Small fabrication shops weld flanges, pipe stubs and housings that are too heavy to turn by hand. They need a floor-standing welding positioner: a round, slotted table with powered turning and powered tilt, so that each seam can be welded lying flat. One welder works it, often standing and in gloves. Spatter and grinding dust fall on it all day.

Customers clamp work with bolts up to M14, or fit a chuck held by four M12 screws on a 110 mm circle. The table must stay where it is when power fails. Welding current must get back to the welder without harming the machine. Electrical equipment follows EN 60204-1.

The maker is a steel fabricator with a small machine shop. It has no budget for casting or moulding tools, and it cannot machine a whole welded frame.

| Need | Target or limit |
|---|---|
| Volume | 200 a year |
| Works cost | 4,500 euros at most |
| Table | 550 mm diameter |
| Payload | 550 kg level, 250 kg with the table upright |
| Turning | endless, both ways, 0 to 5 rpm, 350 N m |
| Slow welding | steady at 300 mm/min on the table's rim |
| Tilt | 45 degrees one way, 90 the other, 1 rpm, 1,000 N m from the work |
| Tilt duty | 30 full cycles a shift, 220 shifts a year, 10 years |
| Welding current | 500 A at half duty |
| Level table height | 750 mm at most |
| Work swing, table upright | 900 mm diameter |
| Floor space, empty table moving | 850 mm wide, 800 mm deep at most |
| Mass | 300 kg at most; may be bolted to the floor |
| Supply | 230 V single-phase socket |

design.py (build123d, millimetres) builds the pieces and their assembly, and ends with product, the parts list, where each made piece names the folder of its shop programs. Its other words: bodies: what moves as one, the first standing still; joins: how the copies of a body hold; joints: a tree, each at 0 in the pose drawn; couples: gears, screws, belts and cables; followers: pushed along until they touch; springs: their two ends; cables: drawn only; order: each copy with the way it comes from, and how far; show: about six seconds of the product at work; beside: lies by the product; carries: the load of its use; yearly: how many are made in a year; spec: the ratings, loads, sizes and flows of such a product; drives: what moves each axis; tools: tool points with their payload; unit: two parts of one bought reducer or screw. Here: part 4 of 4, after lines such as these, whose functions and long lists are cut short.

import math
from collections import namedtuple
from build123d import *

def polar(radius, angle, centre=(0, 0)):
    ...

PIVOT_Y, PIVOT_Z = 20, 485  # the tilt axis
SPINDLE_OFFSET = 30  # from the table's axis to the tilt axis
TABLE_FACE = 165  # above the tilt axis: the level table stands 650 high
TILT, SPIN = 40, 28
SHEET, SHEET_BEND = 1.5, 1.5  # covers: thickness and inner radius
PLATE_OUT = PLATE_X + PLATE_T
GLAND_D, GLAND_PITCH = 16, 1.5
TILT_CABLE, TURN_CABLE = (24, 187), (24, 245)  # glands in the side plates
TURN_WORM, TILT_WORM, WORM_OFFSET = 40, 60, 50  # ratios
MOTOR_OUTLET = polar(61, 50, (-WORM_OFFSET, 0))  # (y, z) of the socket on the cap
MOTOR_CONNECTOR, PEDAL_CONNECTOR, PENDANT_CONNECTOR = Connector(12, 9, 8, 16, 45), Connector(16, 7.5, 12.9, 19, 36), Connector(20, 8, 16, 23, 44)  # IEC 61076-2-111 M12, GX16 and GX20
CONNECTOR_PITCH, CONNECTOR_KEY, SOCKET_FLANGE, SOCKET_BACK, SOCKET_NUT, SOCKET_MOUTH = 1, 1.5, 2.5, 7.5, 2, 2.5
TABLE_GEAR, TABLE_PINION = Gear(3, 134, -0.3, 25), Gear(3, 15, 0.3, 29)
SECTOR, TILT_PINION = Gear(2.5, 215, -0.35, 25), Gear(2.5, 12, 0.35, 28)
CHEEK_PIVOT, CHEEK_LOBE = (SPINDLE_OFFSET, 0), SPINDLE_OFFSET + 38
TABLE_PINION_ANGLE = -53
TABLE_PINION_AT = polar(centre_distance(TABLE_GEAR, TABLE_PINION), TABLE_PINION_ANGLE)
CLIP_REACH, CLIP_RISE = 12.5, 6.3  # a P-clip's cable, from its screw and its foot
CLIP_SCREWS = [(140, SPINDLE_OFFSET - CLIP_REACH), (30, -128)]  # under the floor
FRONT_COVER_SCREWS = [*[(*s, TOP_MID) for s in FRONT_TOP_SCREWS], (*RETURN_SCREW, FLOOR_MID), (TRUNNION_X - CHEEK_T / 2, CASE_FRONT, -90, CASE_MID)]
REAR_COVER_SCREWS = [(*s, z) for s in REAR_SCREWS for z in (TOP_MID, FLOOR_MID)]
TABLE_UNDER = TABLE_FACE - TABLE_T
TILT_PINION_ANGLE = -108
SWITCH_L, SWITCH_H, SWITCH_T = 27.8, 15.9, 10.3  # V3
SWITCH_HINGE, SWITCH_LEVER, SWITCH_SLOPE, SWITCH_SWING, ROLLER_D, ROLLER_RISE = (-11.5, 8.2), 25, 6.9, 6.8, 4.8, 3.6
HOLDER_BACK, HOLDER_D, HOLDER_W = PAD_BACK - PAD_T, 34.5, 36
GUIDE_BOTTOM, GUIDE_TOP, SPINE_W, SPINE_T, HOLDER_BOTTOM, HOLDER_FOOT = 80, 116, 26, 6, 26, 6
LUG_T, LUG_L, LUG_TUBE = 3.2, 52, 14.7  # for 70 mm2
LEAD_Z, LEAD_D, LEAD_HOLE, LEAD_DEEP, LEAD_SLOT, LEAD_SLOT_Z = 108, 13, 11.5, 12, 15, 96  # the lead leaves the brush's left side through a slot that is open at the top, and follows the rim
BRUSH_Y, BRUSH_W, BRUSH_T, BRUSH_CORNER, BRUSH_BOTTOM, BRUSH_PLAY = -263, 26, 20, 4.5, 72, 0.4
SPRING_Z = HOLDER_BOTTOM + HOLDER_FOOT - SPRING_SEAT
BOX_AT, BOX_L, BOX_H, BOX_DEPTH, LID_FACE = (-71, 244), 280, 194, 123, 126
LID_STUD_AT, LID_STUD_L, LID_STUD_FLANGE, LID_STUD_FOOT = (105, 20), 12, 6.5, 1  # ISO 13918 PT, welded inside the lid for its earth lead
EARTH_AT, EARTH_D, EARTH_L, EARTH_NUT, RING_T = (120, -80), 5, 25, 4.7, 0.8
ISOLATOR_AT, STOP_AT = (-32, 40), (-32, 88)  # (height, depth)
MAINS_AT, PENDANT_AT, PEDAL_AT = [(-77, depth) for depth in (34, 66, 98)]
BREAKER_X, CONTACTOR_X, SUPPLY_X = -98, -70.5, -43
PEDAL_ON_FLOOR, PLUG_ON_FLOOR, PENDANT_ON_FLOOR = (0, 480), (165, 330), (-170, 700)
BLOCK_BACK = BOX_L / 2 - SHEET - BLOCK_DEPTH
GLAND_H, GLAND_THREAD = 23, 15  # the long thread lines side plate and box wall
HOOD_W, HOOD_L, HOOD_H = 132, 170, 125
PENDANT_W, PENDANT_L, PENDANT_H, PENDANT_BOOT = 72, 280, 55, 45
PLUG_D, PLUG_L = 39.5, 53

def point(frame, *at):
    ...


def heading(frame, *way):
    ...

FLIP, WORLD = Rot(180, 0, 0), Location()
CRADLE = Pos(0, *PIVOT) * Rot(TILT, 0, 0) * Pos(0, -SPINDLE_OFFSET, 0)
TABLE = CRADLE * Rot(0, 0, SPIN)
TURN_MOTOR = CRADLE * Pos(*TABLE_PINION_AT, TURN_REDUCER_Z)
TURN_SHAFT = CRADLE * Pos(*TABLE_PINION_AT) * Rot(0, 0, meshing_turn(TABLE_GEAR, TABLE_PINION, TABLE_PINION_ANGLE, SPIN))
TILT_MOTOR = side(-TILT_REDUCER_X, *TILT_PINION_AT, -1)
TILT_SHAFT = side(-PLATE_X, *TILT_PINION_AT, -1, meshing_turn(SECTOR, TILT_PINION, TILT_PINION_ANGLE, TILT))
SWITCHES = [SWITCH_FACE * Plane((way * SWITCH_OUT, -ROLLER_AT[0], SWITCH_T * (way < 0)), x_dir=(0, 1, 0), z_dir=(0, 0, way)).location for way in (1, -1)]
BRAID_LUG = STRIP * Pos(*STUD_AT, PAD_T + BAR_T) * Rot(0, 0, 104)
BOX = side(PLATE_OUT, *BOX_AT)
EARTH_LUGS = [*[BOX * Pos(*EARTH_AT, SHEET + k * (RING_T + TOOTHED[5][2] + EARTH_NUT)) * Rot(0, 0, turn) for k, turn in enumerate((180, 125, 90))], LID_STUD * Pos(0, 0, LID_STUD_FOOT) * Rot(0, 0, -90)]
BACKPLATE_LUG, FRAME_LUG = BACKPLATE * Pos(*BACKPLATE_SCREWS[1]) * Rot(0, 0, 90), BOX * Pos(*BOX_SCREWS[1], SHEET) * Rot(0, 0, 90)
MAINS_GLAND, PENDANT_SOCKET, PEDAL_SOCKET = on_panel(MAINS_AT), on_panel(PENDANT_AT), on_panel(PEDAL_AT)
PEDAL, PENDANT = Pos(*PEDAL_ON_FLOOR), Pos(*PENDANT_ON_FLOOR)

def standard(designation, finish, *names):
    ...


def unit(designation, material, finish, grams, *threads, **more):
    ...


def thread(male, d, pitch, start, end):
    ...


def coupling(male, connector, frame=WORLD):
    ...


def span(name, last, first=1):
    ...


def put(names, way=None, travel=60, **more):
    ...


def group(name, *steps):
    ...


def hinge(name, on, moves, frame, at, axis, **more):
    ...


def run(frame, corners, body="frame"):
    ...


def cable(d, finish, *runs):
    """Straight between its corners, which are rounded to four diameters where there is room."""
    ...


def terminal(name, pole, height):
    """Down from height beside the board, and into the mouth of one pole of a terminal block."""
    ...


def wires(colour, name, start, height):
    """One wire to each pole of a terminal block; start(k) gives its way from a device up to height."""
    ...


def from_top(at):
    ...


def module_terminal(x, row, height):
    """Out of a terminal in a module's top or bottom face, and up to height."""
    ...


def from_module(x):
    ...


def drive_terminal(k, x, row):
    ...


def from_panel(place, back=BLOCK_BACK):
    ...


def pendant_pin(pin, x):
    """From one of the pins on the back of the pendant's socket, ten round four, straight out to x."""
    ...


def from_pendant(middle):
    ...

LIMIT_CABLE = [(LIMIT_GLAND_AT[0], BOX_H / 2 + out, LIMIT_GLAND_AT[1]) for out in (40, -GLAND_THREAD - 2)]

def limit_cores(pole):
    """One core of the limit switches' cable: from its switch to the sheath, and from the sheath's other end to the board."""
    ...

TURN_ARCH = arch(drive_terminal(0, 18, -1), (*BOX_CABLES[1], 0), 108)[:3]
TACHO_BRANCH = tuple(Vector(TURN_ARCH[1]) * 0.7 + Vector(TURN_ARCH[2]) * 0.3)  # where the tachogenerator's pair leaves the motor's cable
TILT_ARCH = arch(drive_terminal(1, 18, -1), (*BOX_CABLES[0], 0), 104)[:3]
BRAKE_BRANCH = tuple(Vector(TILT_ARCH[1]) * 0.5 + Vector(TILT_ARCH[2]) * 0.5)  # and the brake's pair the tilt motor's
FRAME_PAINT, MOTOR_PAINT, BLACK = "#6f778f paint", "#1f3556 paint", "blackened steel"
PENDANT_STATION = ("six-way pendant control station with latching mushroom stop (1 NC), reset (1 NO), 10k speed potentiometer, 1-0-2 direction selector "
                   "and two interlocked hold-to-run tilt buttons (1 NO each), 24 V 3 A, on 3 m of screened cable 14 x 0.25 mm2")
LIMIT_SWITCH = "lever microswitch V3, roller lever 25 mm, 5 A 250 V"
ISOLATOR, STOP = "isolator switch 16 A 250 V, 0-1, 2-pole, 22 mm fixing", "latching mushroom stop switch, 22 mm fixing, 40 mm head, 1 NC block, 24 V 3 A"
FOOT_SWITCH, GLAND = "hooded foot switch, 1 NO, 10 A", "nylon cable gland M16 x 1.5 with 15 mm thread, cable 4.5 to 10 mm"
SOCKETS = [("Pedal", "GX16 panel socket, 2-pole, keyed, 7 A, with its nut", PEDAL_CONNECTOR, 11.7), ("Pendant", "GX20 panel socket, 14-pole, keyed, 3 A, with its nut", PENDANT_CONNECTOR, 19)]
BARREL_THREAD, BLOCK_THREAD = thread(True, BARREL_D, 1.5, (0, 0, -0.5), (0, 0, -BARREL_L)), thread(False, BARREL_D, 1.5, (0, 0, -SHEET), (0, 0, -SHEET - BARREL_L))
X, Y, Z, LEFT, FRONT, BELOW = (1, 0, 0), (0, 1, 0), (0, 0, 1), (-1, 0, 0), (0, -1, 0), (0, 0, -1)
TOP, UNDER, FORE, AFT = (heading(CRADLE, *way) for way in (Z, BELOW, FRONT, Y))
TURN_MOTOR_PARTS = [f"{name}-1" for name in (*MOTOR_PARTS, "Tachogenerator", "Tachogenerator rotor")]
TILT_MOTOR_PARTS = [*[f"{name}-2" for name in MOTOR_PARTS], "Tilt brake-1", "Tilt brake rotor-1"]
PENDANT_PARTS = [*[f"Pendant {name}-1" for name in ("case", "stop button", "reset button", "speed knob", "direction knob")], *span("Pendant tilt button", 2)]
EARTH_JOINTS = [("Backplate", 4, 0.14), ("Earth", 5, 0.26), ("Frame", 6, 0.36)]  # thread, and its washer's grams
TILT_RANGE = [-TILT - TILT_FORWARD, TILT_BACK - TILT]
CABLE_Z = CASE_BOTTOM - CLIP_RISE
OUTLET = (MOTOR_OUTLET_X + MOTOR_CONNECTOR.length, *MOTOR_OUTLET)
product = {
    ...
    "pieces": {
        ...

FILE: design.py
        **standard("ISO4762 M6x12", BLACK, "Box screw"),
        **standard("ISO4762 M6x20", BLACK, "Trunnion screw", "Pad screw"),
        **standard("ISO4762 M8x16", BLACK, "Shelf screw"),
        **standard("ISO4762 M8x20", BLACK, "Reducer foot screw", "Reducer screw", "Stop screw"),
        **standard("ISO4762 M8x25", BLACK, "Housing screw", "Adapter screw", "Tilt adapter screw"),
        **standard("ISO4762 M8x40", BLACK, "Pivot screw"),
        **standard("ISO4762 M10x25", BLACK, "End screw"),
        **standard("ISO4762 M10x35", BLACK, "Sector screw"),
        **standard("ISO4762 M10x30", BLACK, "Cam screw"),
        **standard("ISO4762 M12x35", BLACK, "Faceplate screw"),
        **standard("ISO7380 M5x10", BLACK, "Cover screw", "Clip screw"),
        **standard("ISO7380 M6x10", BLACK, "Guard screw"),
        **standard("ISO7045 M3x14", "zinc steel", "Switch screw"),
        **standard("ISO7045 M3x6", "zinc steel", "Board screw"),
        **standard("ISO7045 M4x6", "zinc steel", "Lid screw", "Device screw"),
        **standard("ISO7045 M4x8", "zinc steel", "Backplate screw"),
        **standard("ISO10642 M5x10", "zinc steel", "Holder screw"),
        **standard("ISO10642 M5x16", "zinc steel", "Strip screw", "Bar screw"),
        **standard("ISO7089 M6", BLACK, "Pad washer"),
        **standard("ISO4017 M10x45", "brass", "Return stud"),
        **standard("ISO7089 M10", "brass", "Return washer"),
        "Return spring washer": unit("spring lock washer M10, DIN 127 B, 10.2 x 18.1 x 2.2", "spring steel", "zinc steel", 2.6),
        **standard("ISO4032 M10", "brass", "Return nut"),
        **standard("ISO4032 M5", "zinc steel", "Earth nut"),
        **standard("STUD M5x25", "zinc steel", "Earth stud"),
        "Lid earth stud": unit("weld stud M5 x 12, ISO 13918 PT, steel 4.8, copper plated", "mild steel S235", "copper plated steel", 1.9, thread(True, EARTH_D, 0.8, (0, 0, 2), (0, 0, LID_STUD_L))),
        **standard("CLINCH M4", "zinc steel", "Backplate nut"),
        **standard("STANDOFF M4x5", "zinc steel", "Lid standoff"),
        **standard("STANDOFF M4x10", "zinc steel", "Backplate standoff"),
        **standard("STANDOFF M3x8", "zinc steel", "Board standoff"),
        "Braid lug": unit("bare ring terminal 70 mm2, M10", "copper, tinned", "tin", 26),
        **{f"{name} lug": unit(f"uninsulated ring lug M{d} for 2.5 mm2", "copper, tinned", "tin", 0.9) for name, d, _ in EARTH_JOINTS},
        **{f"{name} washer": unit(f"toothed lock washer DIN 6798 A M{d}", "spring steel", "zinc steel", grams) for name, d, grams in EARTH_JOINTS},  # drawn flat, without teeth
        "Limit switch": unit(LIMIT_SWITCH, "pbt", "black plastic", 6.1),
        "Limit switch lever": unit(LIMIT_SWITCH, "stainless steel 304", "stainless steel", 0.84),
        "DIN rail": unit("top-hat rail EN 60715 35 x 7.5, 100 long", "galvanised steel", "zinc steel", 32),
        "Breaker": unit("circuit breaker 2-pole C10, 230 V 10 A, for DIN rail", "pa6", "light grey plastic", 220),
        "Contactor": unit("contactor 2-pole 230 V 25 A, coil 24 V DC, for DIN rail", "pa6", "light grey plastic", 130),
        "Power supply": unit("power supply 230 V to 24 V 36 W, 1.5 A, for DIN rail", "pc", "dark grey plastic", 120),
        "DC drive": unit("four-quadrant DC drive module, 230 V in, 180 V 4 A out, 6 A peak, isolated control inputs, tachogenerator feedback or IR compensation, adjustable current limit, I2t motor overload trip, fail-safe dynamic brake relay with 22 ohm resistor, 205 V DC output for a motor's holding brake that is live only while the motor runs", "aluminium", "aluminium", 380),
        "Isolator plate": unit(ISOLATOR, "abs", "yellow plastic", 12, BARREL_THREAD),
        "Isolator knob": unit(ISOLATOR, "pa6", "red plastic", 8),
        "Isolator contacts": unit(ISOLATOR, "pa6", "black plastic", 75, BLOCK_THREAD),
        "Stop button": unit(STOP, "pa6", "red plastic", 28, BARREL_THREAD),
        "Stop contacts": unit(STOP, "pa6", "grey plastic", 32, BLOCK_THREAD),
        "Cable gland": unit(GLAND, "pa6", "black plastic", 6.4, thread(True, GLAND_D, GLAND_PITCH, (0, 0, 0), (0, 0, -GLAND_THREAD))),
        "Gland nut": unit("lock nut M16 x 1.5, nylon", "pa6", "black plastic", 1.3, thread(False, GLAND_D, GLAND_PITCH, (0, 0, 0), (0, 0, 5))),
        "Motor plug": unit("moulded M12 power plug, K-coded, 4 poles and earth, 12 A 630 V", "pa6", "black plastic", 18, coupling(False, MOTOR_CONNECTOR)),
        **{f"{name} socket": unit(socket, "zinc", "nickel", grams, thread(True, size.thread, CONNECTOR_PITCH, (0, 0, -SHEET), (0, 0, SOCKET_MOUTH + size.stub))) for name, socket, size, grams in SOCKETS},
        **{f"{name} socket nut": unit(socket, "brass", "nickel", 1.4, thread(False, size.thread, CONNECTOR_PITCH, (0, 0, 0), (0, 0, SOCKET_NUT))) for name, socket, size, _ in SOCKETS},
        "Pedal plug": unit("GX16 cable plug, 2-pole, keyed, 7 A", "zinc", "nickel", 23, coupling(False, PEDAL_CONNECTOR)),
        "Pendant plug": unit("GX20 cable plug, 14-pole, keyed, 3 A", "zinc", "nickel", 38, coupling(False, PENDANT_CONNECTOR)),
        "Pendant case": unit(PENDANT_STATION, "pp", "yellow plastic", 560),
        "Pendant stop button": unit(PENDANT_STATION, "pa6", "red plastic", 22),
        "Pendant reset button": unit(PENDANT_STATION, "pa6", "blue plastic", 6),
        **{f"Pendant {name}": unit(PENDANT_STATION, "pa6", "black plastic", grams) for name, grams in (("speed knob", 12), ("direction knob", 9), ("tilt button", 6))},
        "Cable clip": unit("steel loop clip for 8 mm cable, M5", "zinc steel", "zinc steel", 5.5),
        "Pedal hood": unit(FOOT_SWITCH, "abs", "#e09a1a plastic", 483),
        "Pedal tread": unit(FOOT_SWITCH, "abs", "grey plastic", 56),
        "Mains plug": unit("European mains plug CEE 7/7, 16 A, rewireable", "pvc", "black plastic", 42),
    },
    "bodies": {
        "frame": ["Rail-1"],
        "cradle": [*[f"{name}-1" for name in ("Case top", "Case floor", "Right cheek", "Left cheek", "Case post", "Front cover", "Rear cover", "Sector", "Cam dowel", "Limit cam", "Cam screw", "Reducer adapter",
                                             "Pinion bearing outer ring", "Brush pad", "Brush holder", "Terminal strip", "Terminal bar", "Return stud", "Return nut", "Braid lug", "Brush spring", "Spindle housing",
                                             "Reducer case", "Reducer cap", "Motor flange", "Motor barrel", "Motor cap", "Tachogenerator", "Motor plug")],
                   *[copy for name in ("Sector dowel", "Adapter dowel", "Trunnion", "Trunnion bearing inner ring", "Trunnion shim", "Trunnion washer", "Cable clip", "Clip screw", "Taper bearing cup",
                                       "Pad washer", "Pad screw", "Holder screw", "Strip screw", "Bar screw", "Return washer", "Return spring washer") for copy in span(name, 2)],
                   *span("Sector screw", 4), *span("Trunnion screw", 12), *span("Cover screw", 10), *span("Reducer screw", 4), *span("Adapter screw", 3), *span("Housing screw", 6), "End screw-3"],
        "table": ["Faceplate-1", "Spindle-1", "Dust shield-1", "Table gear-1", "Gear key-1", "Grease washer-1", *span("Taper bearing cone", 2), *span("Spindle nut", 2), *span("Faceplate screw", 6)],
        "table pinion": ["Table pinion-1", "Pinion bearing inner ring-1", "Pinion circlip-1", "Worm wheel-1", "Shaft key-1", "Shaft washer-1", "End screw-1"],
        "rotation armature": ["Armature-1", "Tachogenerator rotor-1"],
        "tilt pinion": ["Tilt pinion-1", "Tilt bearing inner ring-1", *span("Short sleeve", 2), "Worm wheel-2", "Shaft key-2", "Shaft washer-2", "End screw-2"],
        "tilt armature": ["Armature-2", "Tilt brake rotor-1"],
        "brush": ["Brush-1"],
        "back limit lever": ["Limit switch lever-1"],
        "forward limit lever": ["Limit switch lever-2"],
    },
    # The screws of both drives, the hub, the trunnions, the sector and the stop pin go in with medium thread locker.
    # The first spindle nut draws the spindle home and is set to no play; the second jams it.
    "joins": [
        # MAG fillet welds on frame and cradle, unbroken TIG seams round the guard and round the control box's ends and rim
        *[[f"Foot-{foot}", f"Rail-{rail}", "weld"] for foot, rail in ((1, 1), (2, 2), (3, 2), (4, 1))],
        *[[cross, rail, "weld"] for cross in span("Crossmember", 2) for rail in span("Rail", 2)],
        ["Left side plate-1", "Rail-1", "weld"], ["Right side plate-1", "Rail-2", "weld"],
        *[[tie, plate, "weld"] for tie in span("Tie", 2) for plate in ("Left side plate-1", "Right side plate-1")],
        *[[deck, wall, "weld"] for deck in ("Case top-1", "Case floor-1") for wall in ("Left cheek-1", "Right cheek-1", "Case post-1")],
        ["Guard cheek-1", "Guard hood-1", "weld"], ["Guard floor-1", "Guard hood-1", "weld"], ["Guard floor-1", "Guard cheek-1", "weld"],
        *[[end, part, "weld"] for end in ("Box end-1", "Control panel-1") for part in ("Control box-1", "Box rim-1")], ["Box rim-1", "Control box-1", "weld"],
        ["Lid earth stud-1", "Box lid-1", "weld"], ["Lid gasket-1", "Box rim-1", "glue"],
        *[[f"Taper bearing cup-{k}", "Spindle housing-1", "press"] for k in (1, 2)],
        *[[f"Trunnion bearing outer ring-{k}", f"Trunnion housing-{k}", "press"] for k in (1, 2)],
        *[[f"Trunnion circlip-{k}", f"Trunnion housing-{k}", "snap"] for k in (1, 2)],
        # Keys sit tight in their shafts (P9) and the cam's dowel in its hole (m6); they are drawn at their nominal sizes
        ["Taper bearing cone-1", "Spindle-1", "press"], ["Dust shield-1", "Spindle-1", "snap"], ["Gear key-1", "Spindle-1", "press"],
        ["Pinion bearing inner ring-1", "Table pinion-1", "press"], ["Tilt bearing inner ring-1", "Tilt pinion-1", "press"],
        ["Shaft key-1", "Table pinion-1", "press"], ["Shaft key-2", "Tilt pinion-1", "press"],
        ["Pinion circlip-1", "Table pinion-1", "snap"],
        *[[pin, "Left cheek-1", "press"] for pin in span("Sector dowel", 2)], *[[pin, "Case floor-1", "press"] for pin in span("Adapter dowel", 2)], ["Cam dowel-1", "Trunnion-1", "press"],
        *[[part, "Control box-1", "press"] for part in [*span("Backplate standoff", 4), "Earth stud-1"]], *[[part, "Box rim-1", "press"] for part in span("Lid standoff", 4)],
        *[[part, "Backplate-1", "press"] for part in span("Backplate nut", 6) + span("Board standoff", 4)],
        *[[module, "DIN rail-1", "snap"] for module in ("Breaker-1", "Contactor-1", "Power supply-1")],
    ],
    "joints": [
        hinge("tilt", "frame", "cradle", CRADLE, (0, *CHEEK_PIVOT), X, range=TILT_RANGE),
        hinge("rotation", "cradle", "table", CRADLE, (0, 0, TABLE_UNDER), Z),
        hinge("table pinion", "cradle", "table pinion", TURN_MOTOR, (0, 0, 0), Z),
        hinge("rotation armature", "cradle", "rotation armature", TURN_MOTOR, (0, -WORM_OFFSET, 0), X),
        hinge("tilt pinion", "frame", "tilt pinion", TILT_MOTOR, (0, 0, 0), BELOW),
        hinge("tilt armature", "frame", "tilt armature", TILT_MOTOR, (0, -WORM_OFFSET, 0), X),
        {"name": "brush", "type": "slide", "on": "cradle", "moves": "brush", "at": point(CRADLE, 0, BRUSH_Y, GUIDE_TOP), "axis": TOP, "range": [-5, 0]},  # as it wears it rises 10 more
        hinge("back limit", "frame", "back limit lever", SWITCHES[0], (*SWITCH_HINGE, SWITCH_T / 2), BELOW, range=[0, SWITCH_SWING]),
        hinge("forward limit", "frame", "forward limit lever", SWITCHES[1], (*SWITCH_HINGE, SWITCH_T / 2), BELOW, range=[0, SWITCH_SWING]),
    ],
    "couples": [
        {"follows": "table pinion", "drive": "rotation", "ratio": -TABLE_GEAR.teeth / TABLE_PINION.teeth, "between": ["Table pinion-1", "Table gear-1"]},
        {"follows": "rotation armature", "drive": "table pinion", "ratio": TURN_WORM, "between": ["Armature-1", "Worm wheel-1"], "unit": True},
        {"follows": "tilt pinion", "drive": "tilt", "ratio": -SECTOR.teeth / TILT_PINION.teeth, "between": ["Tilt pinion-1", "Sector-1"]},
        {"follows": "tilt armature", "drive": "tilt pinion", "ratio": -TILT_WORM, "between": ["Armature-2", "Worm wheel-2"], "unit": True},
    ],
    "followers": [
        {"joint": "brush", "between": ["Brush-1", "Faceplate-1"], "toward": 1},
        {"joint": "back limit", "between": ["Limit switch lever-1", "Limit cam-1"], "toward": -1},
        {"joint": "forward limit", "between": ["Limit switch lever-2", "Limit cam-1"], "toward": -1},
    ],
    "springs": [{"copy": "Brush spring-1", "from": ["cradle", point(CRADLE, 0, BRUSH_Y, SPRING_Z)], "to": ["brush", point(CRADLE, 0, BRUSH_Y, BRUSH_BOTTOM)]}],
    # Each motor gives 2.1 N m at 2.7 A, and 3.5 at its drive's limit of 4.5 A; a spur stage passes 0.97. Each peak is what that limit puts on the running axis.
    # Tilt, 60 x 17.92, trimmed to 1075 rpm: the worm passes 0.59 running and 0.32 from rest, and the limit starts 1170 N m.
    #   1000 N m of work and the cradle's own 95 ask 63 N m of a gearbox rated 68, and the rated 1140 ask 66, at which the drive's trip is set.
    #   Tilted into an obstacle, the gearbox sees 124 N m until the trip acts, under the twice its rating that it bears for moments; the pinion's bearing then carries 13 kN of its static 44.
    #   At the rated load the tilt pinion's flanks carry 1400 MPa. It turns under a million times in ten years, and for that life its hardened teeth bear 1550.
    "drives": [
        {"joint": "tilt", "by": ["Motor barrel-2", "Armature-2"], "rated": 1140, "peak": 2150, "speed": 6},
        {"joint": "rotation", "by": ["Motor barrel-1", "Armature-1"], "rated": 350, "peak": 820, "speed": 30},
    ],
    "tools": [{"on": "Faceplate-1", "at": point(CRADLE, 0, 0, TABLE_FACE), "payload_kg": 550}],  # with the table level; 250 kg with it upright
    "carries": [{"on": ["Faceplate-1"], "newtons": 5400}],
    # Rails and what they feed:
    #   230 V AC, 10 A: plug, cord, isolator, breaker; from the breaker to the 24 V supply, and through the contactor to both DC drives. Live and neutral are drawn as one cable
    #     The earth core ends on the box's stud, which is bonded to backplate, frame and lid; each motor's cable carries the earth on, and with it to the cradle.
    #   180 V DC, 2.7 A, 4.5 A peak: DC drive-1 to the rotation motor, DC drive-2 to the tilt motor, each by a cable of 3 x 1 mm2 with earth that ends in a keyed plug.
    #     The rotation motor's cable also has a screened pair, which brings the tachogenerator's voltage back to DC drive-1.
    #     The tilt motor's cable also has a pair for the brake, which DC drive-2 releases with 205 V DC only while the tilt runs.
    #     The overload trips are set to 2.7 A for the rotation and 2.4 A for the tilt. When a drive's mains goes, its brake relay falls and puts the resistor across the armature: the tilt stops in half a degree. Its spring-applied brake loses its current too, and stops and holds it even if that relay sticks.
    #   24 V DC, 1.5 A: supply to the relay board and its 1 A fuse, and on to the contactor's coil through both stop buttons in series and a latch that the pendant's reset button sets.
    #     Pedal and the pendant's direction selector work relays K2 and K3, whose contacts start DC drive-1; the pendant's potentiometer sets its speed.
    #     The pendant's tilt buttons work K4 and K5, each through its own limit switch and the other's break contact; they start DC drive-2. One four-core cable reaches both limit switches.
    #     The pendant's pins: two for the stop, two for the reset, three each for direction, tilt and speed, and the screen, which is wired to the earth stud. With it the welder works the table standing, clear of the work; unplugged, it opens the stop circuit.
    #   Welding return, 500 A at half duty: faceplate, copper brush, sleeved braid of 70 mm2, its lug on top of the copper bar, and the welder's own lug under the bar; the stud only clamps them.
    #     Pad and strip insulate holder and bar from the cradle, so that the current has no way home through the bearings.
    "cables": [
        cable(8, "black rubber", run(WORLD, [(*PLUG_ON_FLOOR, PLUG_D / 2), (PLUG_ON_FLOOR[0], 295, PLUG_D / 2), (200, 280, 90), (PLATE_OUT + MAINS_AT[1], 150, BOX_AT[1] + MAINS_AT[0])]),
              run(BOX, [(70, *MAINS_AT), (70, ISOLATOR_AT[0] + 12, ISOLATOR_AT[1] + 6), (BLOCK_BACK, ISOLATOR_AT[0] + 12, ISOLATOR_AT[1] + 6)])),
        cable(3, "green plastic", run(BOX, [(BOX_L / 2 - GLAND_THREAD, *MAINS_AT), (84, *MAINS_AT), (84, EARTH_AT[1], 3.5)]), run(EARTH_LUGS[0], [(17.8, 0, 2)])),
        cable(3, "green plastic", run(EARTH_LUGS[1], [(17.8, 0, 2), (48, 0, 2)]), run(BOX, [(90, -20, 24)]), run(BACKPLATE_LUG, [(44, 0, 8), (17.8, 0, 2)])),
        cable(3, "green plastic", run(BACKPLATE_LUG, [(18.2, 0, 2), (34, 0, 2)]), run(BOX, [(90, -14, 18), (104, 26, 22)]), run(FRAME_LUG, [(44, 0, 2), (21.5, 0, 2)])),
        cable(3, "green plastic", run(EARTH_LUGS[2], [(17.8, 0, 2), (26, 0, 0)]), run(BOX, [(122, 30, 13), (122, 70, 30), (122, 10, 70), (112, 70, 85)]), run(EARTH_LUGS[3], [(50, 0, 6), (17.8, 0, 2)])),  # slack, to lay the lid aside
        cable(5, "brown plastic", run(BOX, [(BLOCK_BACK, ISOLATOR_AT[0] - 10, ISOLATOR_AT[1] + 12), (78, ISOLATOR_AT[0] - 10, ISOLATOR_AT[1] + 12), (78, ISOLATOR_AT[0] - 10, 112), *module_terminal(BREAKER_X, 1, 112)[::-1]])),
        cable(5, "brown plastic", run(BOX, module_terminal(BREAKER_X - 10, -1, 76) + module_terminal(CONTACTOR_X, -1, 76)[::-1])),
        cable(4, "brown plastic", run(BOX, module_terminal(BREAKER_X + 8, -1, 94) + module_terminal(SUPPLY_X, -1, 94)[::-1])),
        *[cable(5, "brown plastic", run(BOX, module_terminal(CONTACTOR_X - 6.5 + 5.5 * k, 1, 104) + from_top(drive_terminal(k, -22, -1))(0, 104)[::-1])) for k in (0, 1)],
        *wires("red", "supply", from_module(SUPPLY_X), 76), *wires("red", "contactor", from_module(CONTACTOR_X + 5.5), 84),
        *wires("blue", "turn drive", from_top(drive_terminal(0, 20, 1)), 86), *wires("blue", "tilt drive", from_top(drive_terminal(1, 20, 1)), 86),
        *wires("red", "reset", from_pendant(2.5), 84), *wires("red", "tilt selector", from_pendant(5), 89), *wires("red", "turn selector", from_pendant(8), 96),
        cable(2, "red plastic", run(BOX, [*from_panel(STOP_AT)(0.5, 86), *terminal("stop", 0, 86)])),
        cable(2, "red plastic", run(BOX, [*pendant_pin(0, BLOCK_BACK - 16), (BLOCK_BACK - 16, STOP_AT[0] - 3.5, STOP_AT[1]), (BLOCK_BACK, STOP_AT[0] - 3.5, STOP_AT[1])])),
        cable(2, "red plastic", run(BOX, [*from_pendant(1)(0, 82), *terminal("stop", 1, 82)])),
        *[cable(2, "grey plastic", run(BOX, [*from_pendant(11)(k, 99 + 2.5 * k), *from_top(drive_terminal(0, -4, 1))(k, 99 + 2.5 * k)[::-1]])) for k in (-1, 0, 1)],
        cable(2, "green plastic", run(BOX, [*from_pendant(13)(0, 56), (88, -50, 30)]), run(EARTH_LUGS[1], [(34, 0, 6), (18.2, 0, 2)])),
        cable(8, "black rubber", run(PENDANT, [(0, -PENDANT_L / 2 - PENDANT_BOOT - out, PENDANT_H / 2) for out in (0, 140)]), run(WORLD, [(170, 270, 60)]),
              run(PENDANT_SOCKET, [(0, 0, SOCKET_MOUTH + PENDANT_CONNECTOR.length + out) for out in (28, 0)])),
        cable(6, "black rubber", run(PEDAL, [(0, -HOOD_L / 2, 20), (0, -HOOD_L / 2 - 60, 20)]), run(WORLD, [(190, 300, 60)]),
              run(PEDAL_SOCKET, [(0, 0, SOCKET_MOUTH + PEDAL_CONNECTOR.length + out) for out in (24, 0)])),
        *wires("red", "pedal", from_panel(PEDAL_AT, BOX_L / 2 - SHEET - SOCKET_BACK), PEDAL_AT[1]),
        cable(6, "black rubber", run(BOX, LIMIT_CABLE)), *[core for pole in range(4) for core in limit_cores(pole)],
        *[cable(2, "white plastic", run(BOX, [TACHO_BRANCH, *from_top(drive_terminal(0, -22, 1))(k, 94)[::-1]])) for k in (-0.5, 0.5)],
        *[cable(2, "brown plastic", run(BOX, [BRAKE_BRANCH, *from_top(drive_terminal(1, -22, 1))(k, 94)[::-1]])) for k in (-0.5, 0.5)],
        cable(8, "black rubber", run(BOX, TURN_ARCH),
              run(WORLD, [(175, *TURN_CABLE), (150, PIVOT_Y - 10, 330), (188, PIVOT_Y, 410)]),
              run(CRADLE, [(182, SPINDLE_OFFSET, CABLE_Z), (104, SPINDLE_OFFSET, CABLE_Z), (104, CLIP_SCREWS[1][1] + CLIP_REACH, CABLE_Z), (-25, CLIP_SCREWS[1][1] + CLIP_REACH, CABLE_Z)], "cradle"),
              run(TURN_MOTOR, [(-25 - TABLE_PINION_AT[0], *MOTOR_OUTLET), OUTLET], "cradle")),
        cable(7, "black rubber", run(BOX, TILT_ARCH),
              run(WORLD, [(-364, *TILT_CABLE), (-364, TILT_CABLE[0], 250), (-364, -130, 250)]), run(TILT_MOTOR, [(-140, *MOTOR_OUTLET), OUTLET])),
        cable(LEAD_D, "black rubber", run(BRAID_LUG, [(LUG_L - 11, 0, LUG_TUBE / 2), (LUG_L + 10, 0, LUG_TUBE / 2)], "cradle"), run(CRADLE, [(*polar(-BRUSH_Y, -107), LEAD_Z)], "cradle"),
              run(CRADLE, [(-HOLDER_W / 2 - 8, BRUSH_Y, LEAD_Z), (-BRUSH_W / 2, BRUSH_Y, LEAD_Z)], "brush")),
    ],
    "order": [
        put(span("Foot", 4)), put(span("Rail", 2), Z), put(span("Crossmember", 2), Z), put(["Left side plate-1", "Right side plate-1"], Z), put("Tie-1", FRONT, 100), put("Tie-2", Y, 130),
        put(span("Levelling bolt", 4), Z), put("Cable gland-1", path=[[-18, 0, 0], [0, 0, -50]]), put(span("Cable gland", 3, 2), LEFT, 30),
        group("tilt drive", put(TILT_MOTOR_PARTS), put("Tilt adapter-1", X), put(span("Reducer screw", 8, 5), X),
              group("tilt shaft", put("Tilt pinion-1"), put("Short sleeve-1", LEFT, 140), put(["Tilt bearing inner ring-1", "Tilt bearing outer ring-1"], LEFT, 130), put("Short sleeve-2", LEFT, 130),
                    put("Shaft key-2", heading(TILT_SHAFT, *X), 20)),
              put("@tilt shaft", X, 160), put("Shaft washer-2", LEFT), put("End screw-2", LEFT), put("Reducer shelf-1", BELOW), put(span("Reducer foot screw", 4), BELOW)),
        put("@tilt drive", LEFT, 130), put(span("Tilt adapter screw", 3), LEFT, 130), put(span("Shelf screw", 3), LEFT, 130), put("Motor plug-2", Y, 20),

        group("cradle",
              put("Case floor-1"), put("Case post-1", TOP), put("Case top-1", TOP), put("Left cheek-1", LEFT), put("Right cheek-1", X),
              group("hub", put("Spindle housing-1"), put("Taper bearing cup-1", TOP), put("Taper bearing cup-2", UNDER), put("Taper bearing cone-1", TOP)),
              put("@hub", UNDER), put(span("Housing screw", 6), UNDER, 90),
              group("rotation drive", put(TURN_MOTOR_PARTS), put("Reducer adapter-1", TOP), put(span("Reducer screw", 4), TOP),
                    group("pinion shaft", put("Table pinion-1"), put(["Pinion bearing inner ring-1", "Pinion bearing outer ring-1"], TOP, 30), put("Pinion circlip-1", TOP, 20), put("Shaft key-1", heading(TURN_SHAFT, *X), 20)),
                    put("@pinion shaft", TOP, 130), put("Shaft washer-1", UNDER), put("End screw-1", UNDER)),
              put(span("Adapter dowel", 2), UNDER, 30), put("@rotation drive", UNDER, 110), put(span("Adapter screw", 3), UNDER, 130), put("Motor plug-1", X, 20),
              put("Table gear-1", path=[heading(CRADLE, *polar(10, TABLE_PINION_ANGLE + 180), 0), heading(CRADLE, 0, 430, 0)]),
              group("spindle", put("Spindle-1"), put("Dust shield-1", UNDER, 190), put("Gear key-1", heading(TABLE, *X), 30)),
              put("@spindle", TOP, 220), put("Taper bearing cone-2", UNDER, 80), put("Grease washer-1", UNDER), put("Spindle nut-1", UNDER), put("Spindle nut-2", UNDER),
              put(span("Sector dowel", 2), LEFT), put("Sector-1", LEFT), put(span("Sector screw", 4), LEFT),
              put("Front cover-1", FORE), put("Rear cover-1", AFT),
              *[put(f"Cover screw-{k}", heading(CRADLE, *polar(1, place[2]), 0), 30) for k, place in enumerate(FRONT_COVER_SCREWS + REAR_COVER_SCREWS, 1)],
              put(span("Cable clip", 2), UNDER, 30), put(span("Clip screw", 2), UNDER, 30),
              group("terminal", put("Terminal bar-1"), put("Terminal strip-1", UNDER), put(span("Bar screw", 2), UNDER),
                    *[put(f"{name}-1", TOP) for name in ("Braid lug", "Return washer", "Return spring washer", "Return stud")], *[put(name, UNDER, 30) for name in ("Return washer-2", "Return spring washer-2", "Return nut-1")]),
              put("@terminal", TOP), put(span("Strip screw", 2), TOP),
              group("brush holder", put("Brush holder-1"), put("Brush pad-1", AFT), put(span("Holder screw", 2), AFT)),
              put("@brush holder", FORE), put(span("Pad washer", 2), FORE), put(span("Pad screw", 2), FORE)),
        put("@cradle", (0, *polar(1, TILT_PINION_ANGLE + 180)), 600),
        *[step for k, way in ((1, X), (2, LEFT)) for step in (
            put(f"Trunnion-{k}", way), put(span("Trunnion screw", 6 * k, 6 * k - 5), way),
            group(f"pivot {k}", put(f"Trunnion housing-{k}"), put([f"Trunnion bearing inner ring-{k}", f"Trunnion bearing outer ring-{k}"], way), put(f"Trunnion circlip-{k}", way, 20)))],
        put("Trunnion shim-1", LEFT), put("@pivot 2", LEFT), put(span("Pivot screw", 8, 5), LEFT), put("Trunnion shim-2", LEFT), put("Trunnion washer-2", LEFT), put("End screw-3", LEFT),
        put("@pivot 1", X), put(span("Switch plate", 2), X), put(span("Pivot screw", 4), X), put("Stop pin-1", LEFT), put(span("Stop screw", 4), LEFT),
        put("Cam dowel-1", X), put("Trunnion washer-1", X), put("Limit cam-1", X), put("Cam screw-1", X),
        *[put([f"Limit switch-{k}", f"Limit switch lever-{k}"], X) for k in (1, 2)], put(span("Switch screw", 4), X),
        put("Brush spring-1", TOP, 110), put("Brush-1", TOP, 80), put("Faceplate-1", TOP), put(span("Faceplate screw", 6), TOP),
        group("control box", put("Control box-1"), put([*span("Backplate standoff", 4), "Earth stud-1"], LEFT, 30), put("Box end-1", FRONT), put("Control panel-1", Y),
              group("rim", put("Box rim-1"), put(span("Lid standoff", 4), LEFT, 20)), put("@rim", X, 30),
              *[put(f"Earth {name}-{k}", path=[[27, 0, 0], [0, 0, 30], [120, 0, 0]]) for k in (1, 2, 3) for name in ("lug", "washer", "nut")],
              put("Gland nut-1", path=[[0, -2, 0], [0, 0, 20], [0, -12, 0], [130, 0, 0]]), put("Cable gland-4", Y, 30), put("Cable gland-5", Z, 30), put("Gland nut-2", path=[[0, 0, -22], [130, 0, 0]]),
              *[put(f"{name} socket-1", path=[[0, -26, 0], [0, 0, 14], [130, 0, 0]]) for name in ("Pendant", "Pedal")], put(["Pendant socket nut-1", "Pedal socket nut-1"], Y, 30)),
        put("@control box", X), put("Frame lug-1", X, 150), put("Frame washer-1", X, 150), put(span("Box screw", 4), X, 150),
        group("backplate", put("Backplate-1"), put(span("Backplate nut", 6) + span("Board standoff", 4), LEFT, 20), put("DIN rail-1", X), put(span("Device screw", 2), X, 80),
              *[put(f"{name}-1", X, 30) for name in ("Power supply", "Contactor", "Breaker")], put("Relay board-1", X), put(span("Board screw", 4), X)),
        put("@backplate", X, 150), put("Backplate lug-1", X, 150), put("Backplate washer-1", X, 150), put(span("Backplate screw", 4), X, 150),
        put(span("DC drive", 2), path=[[0, 0, 11], [150, 0, 0]]), put(span("Device screw", 6, 3), X, 150),
        *[put(f"{name} contacts-1", path=[[0, -12, 0], [130, 0, 0]]) for name in ("Isolator", "Stop")], put(["Isolator plate-1", "Isolator knob-1"], Y, 30), put("Stop button-1", Y, 30),
        put(["Pendant plug-1", "Pedal plug-1"], Y, 30), put("Lid gasket-1", X, 30),
        group("lid", put("Box lid-1"), put("Lid earth stud-1", LEFT, 20), *[put(f"Earth {name}-4", LEFT, 20) for name in ("lug", "washer", "nut")]), put("@lid", X), put(span("Lid screw", 4), X),
        group("guard", put("Guard hood-1"), put("Guard cheek-1", X), put("Guard floor-1", BELOW)), put("@guard", path=[[0, 0, 3], [140, 0, 0]]), put(span("Guard screw", 4), X, 100),
        put(["Pedal hood-1", "Pedal tread-1"], Z), put(PENDANT_PARTS, Z), put("Mains plug-1", Z),
    ],
    "show": [{"move": {"tilt": -TILT}, "seconds": 1}, {"move": {"rotation": 180}, "seconds": 1.5, "steady": True},
             {"move": {"tilt": TILT_RANGE[0], "rotation": 270}, "seconds": 1.5}, {"move": {"rotation": 360}, "seconds": 1, "steady": True}, {"move": {"tilt": 0}, "seconds": 1.5}],
    "beside": ["Pedal hood-1", "Pedal tread-1", *PENDANT_PARTS, "Mains plug-1"],
    "spec": {"grams": 220000, "volts": 230, "watts": 900, "mates": [["Faceplate-1", "PCD 110"]],
             "loads": [{"joint": "tilt", "newton_metres": 1000}, {"joint": "rotation", "newton_metres": 350}]},
}
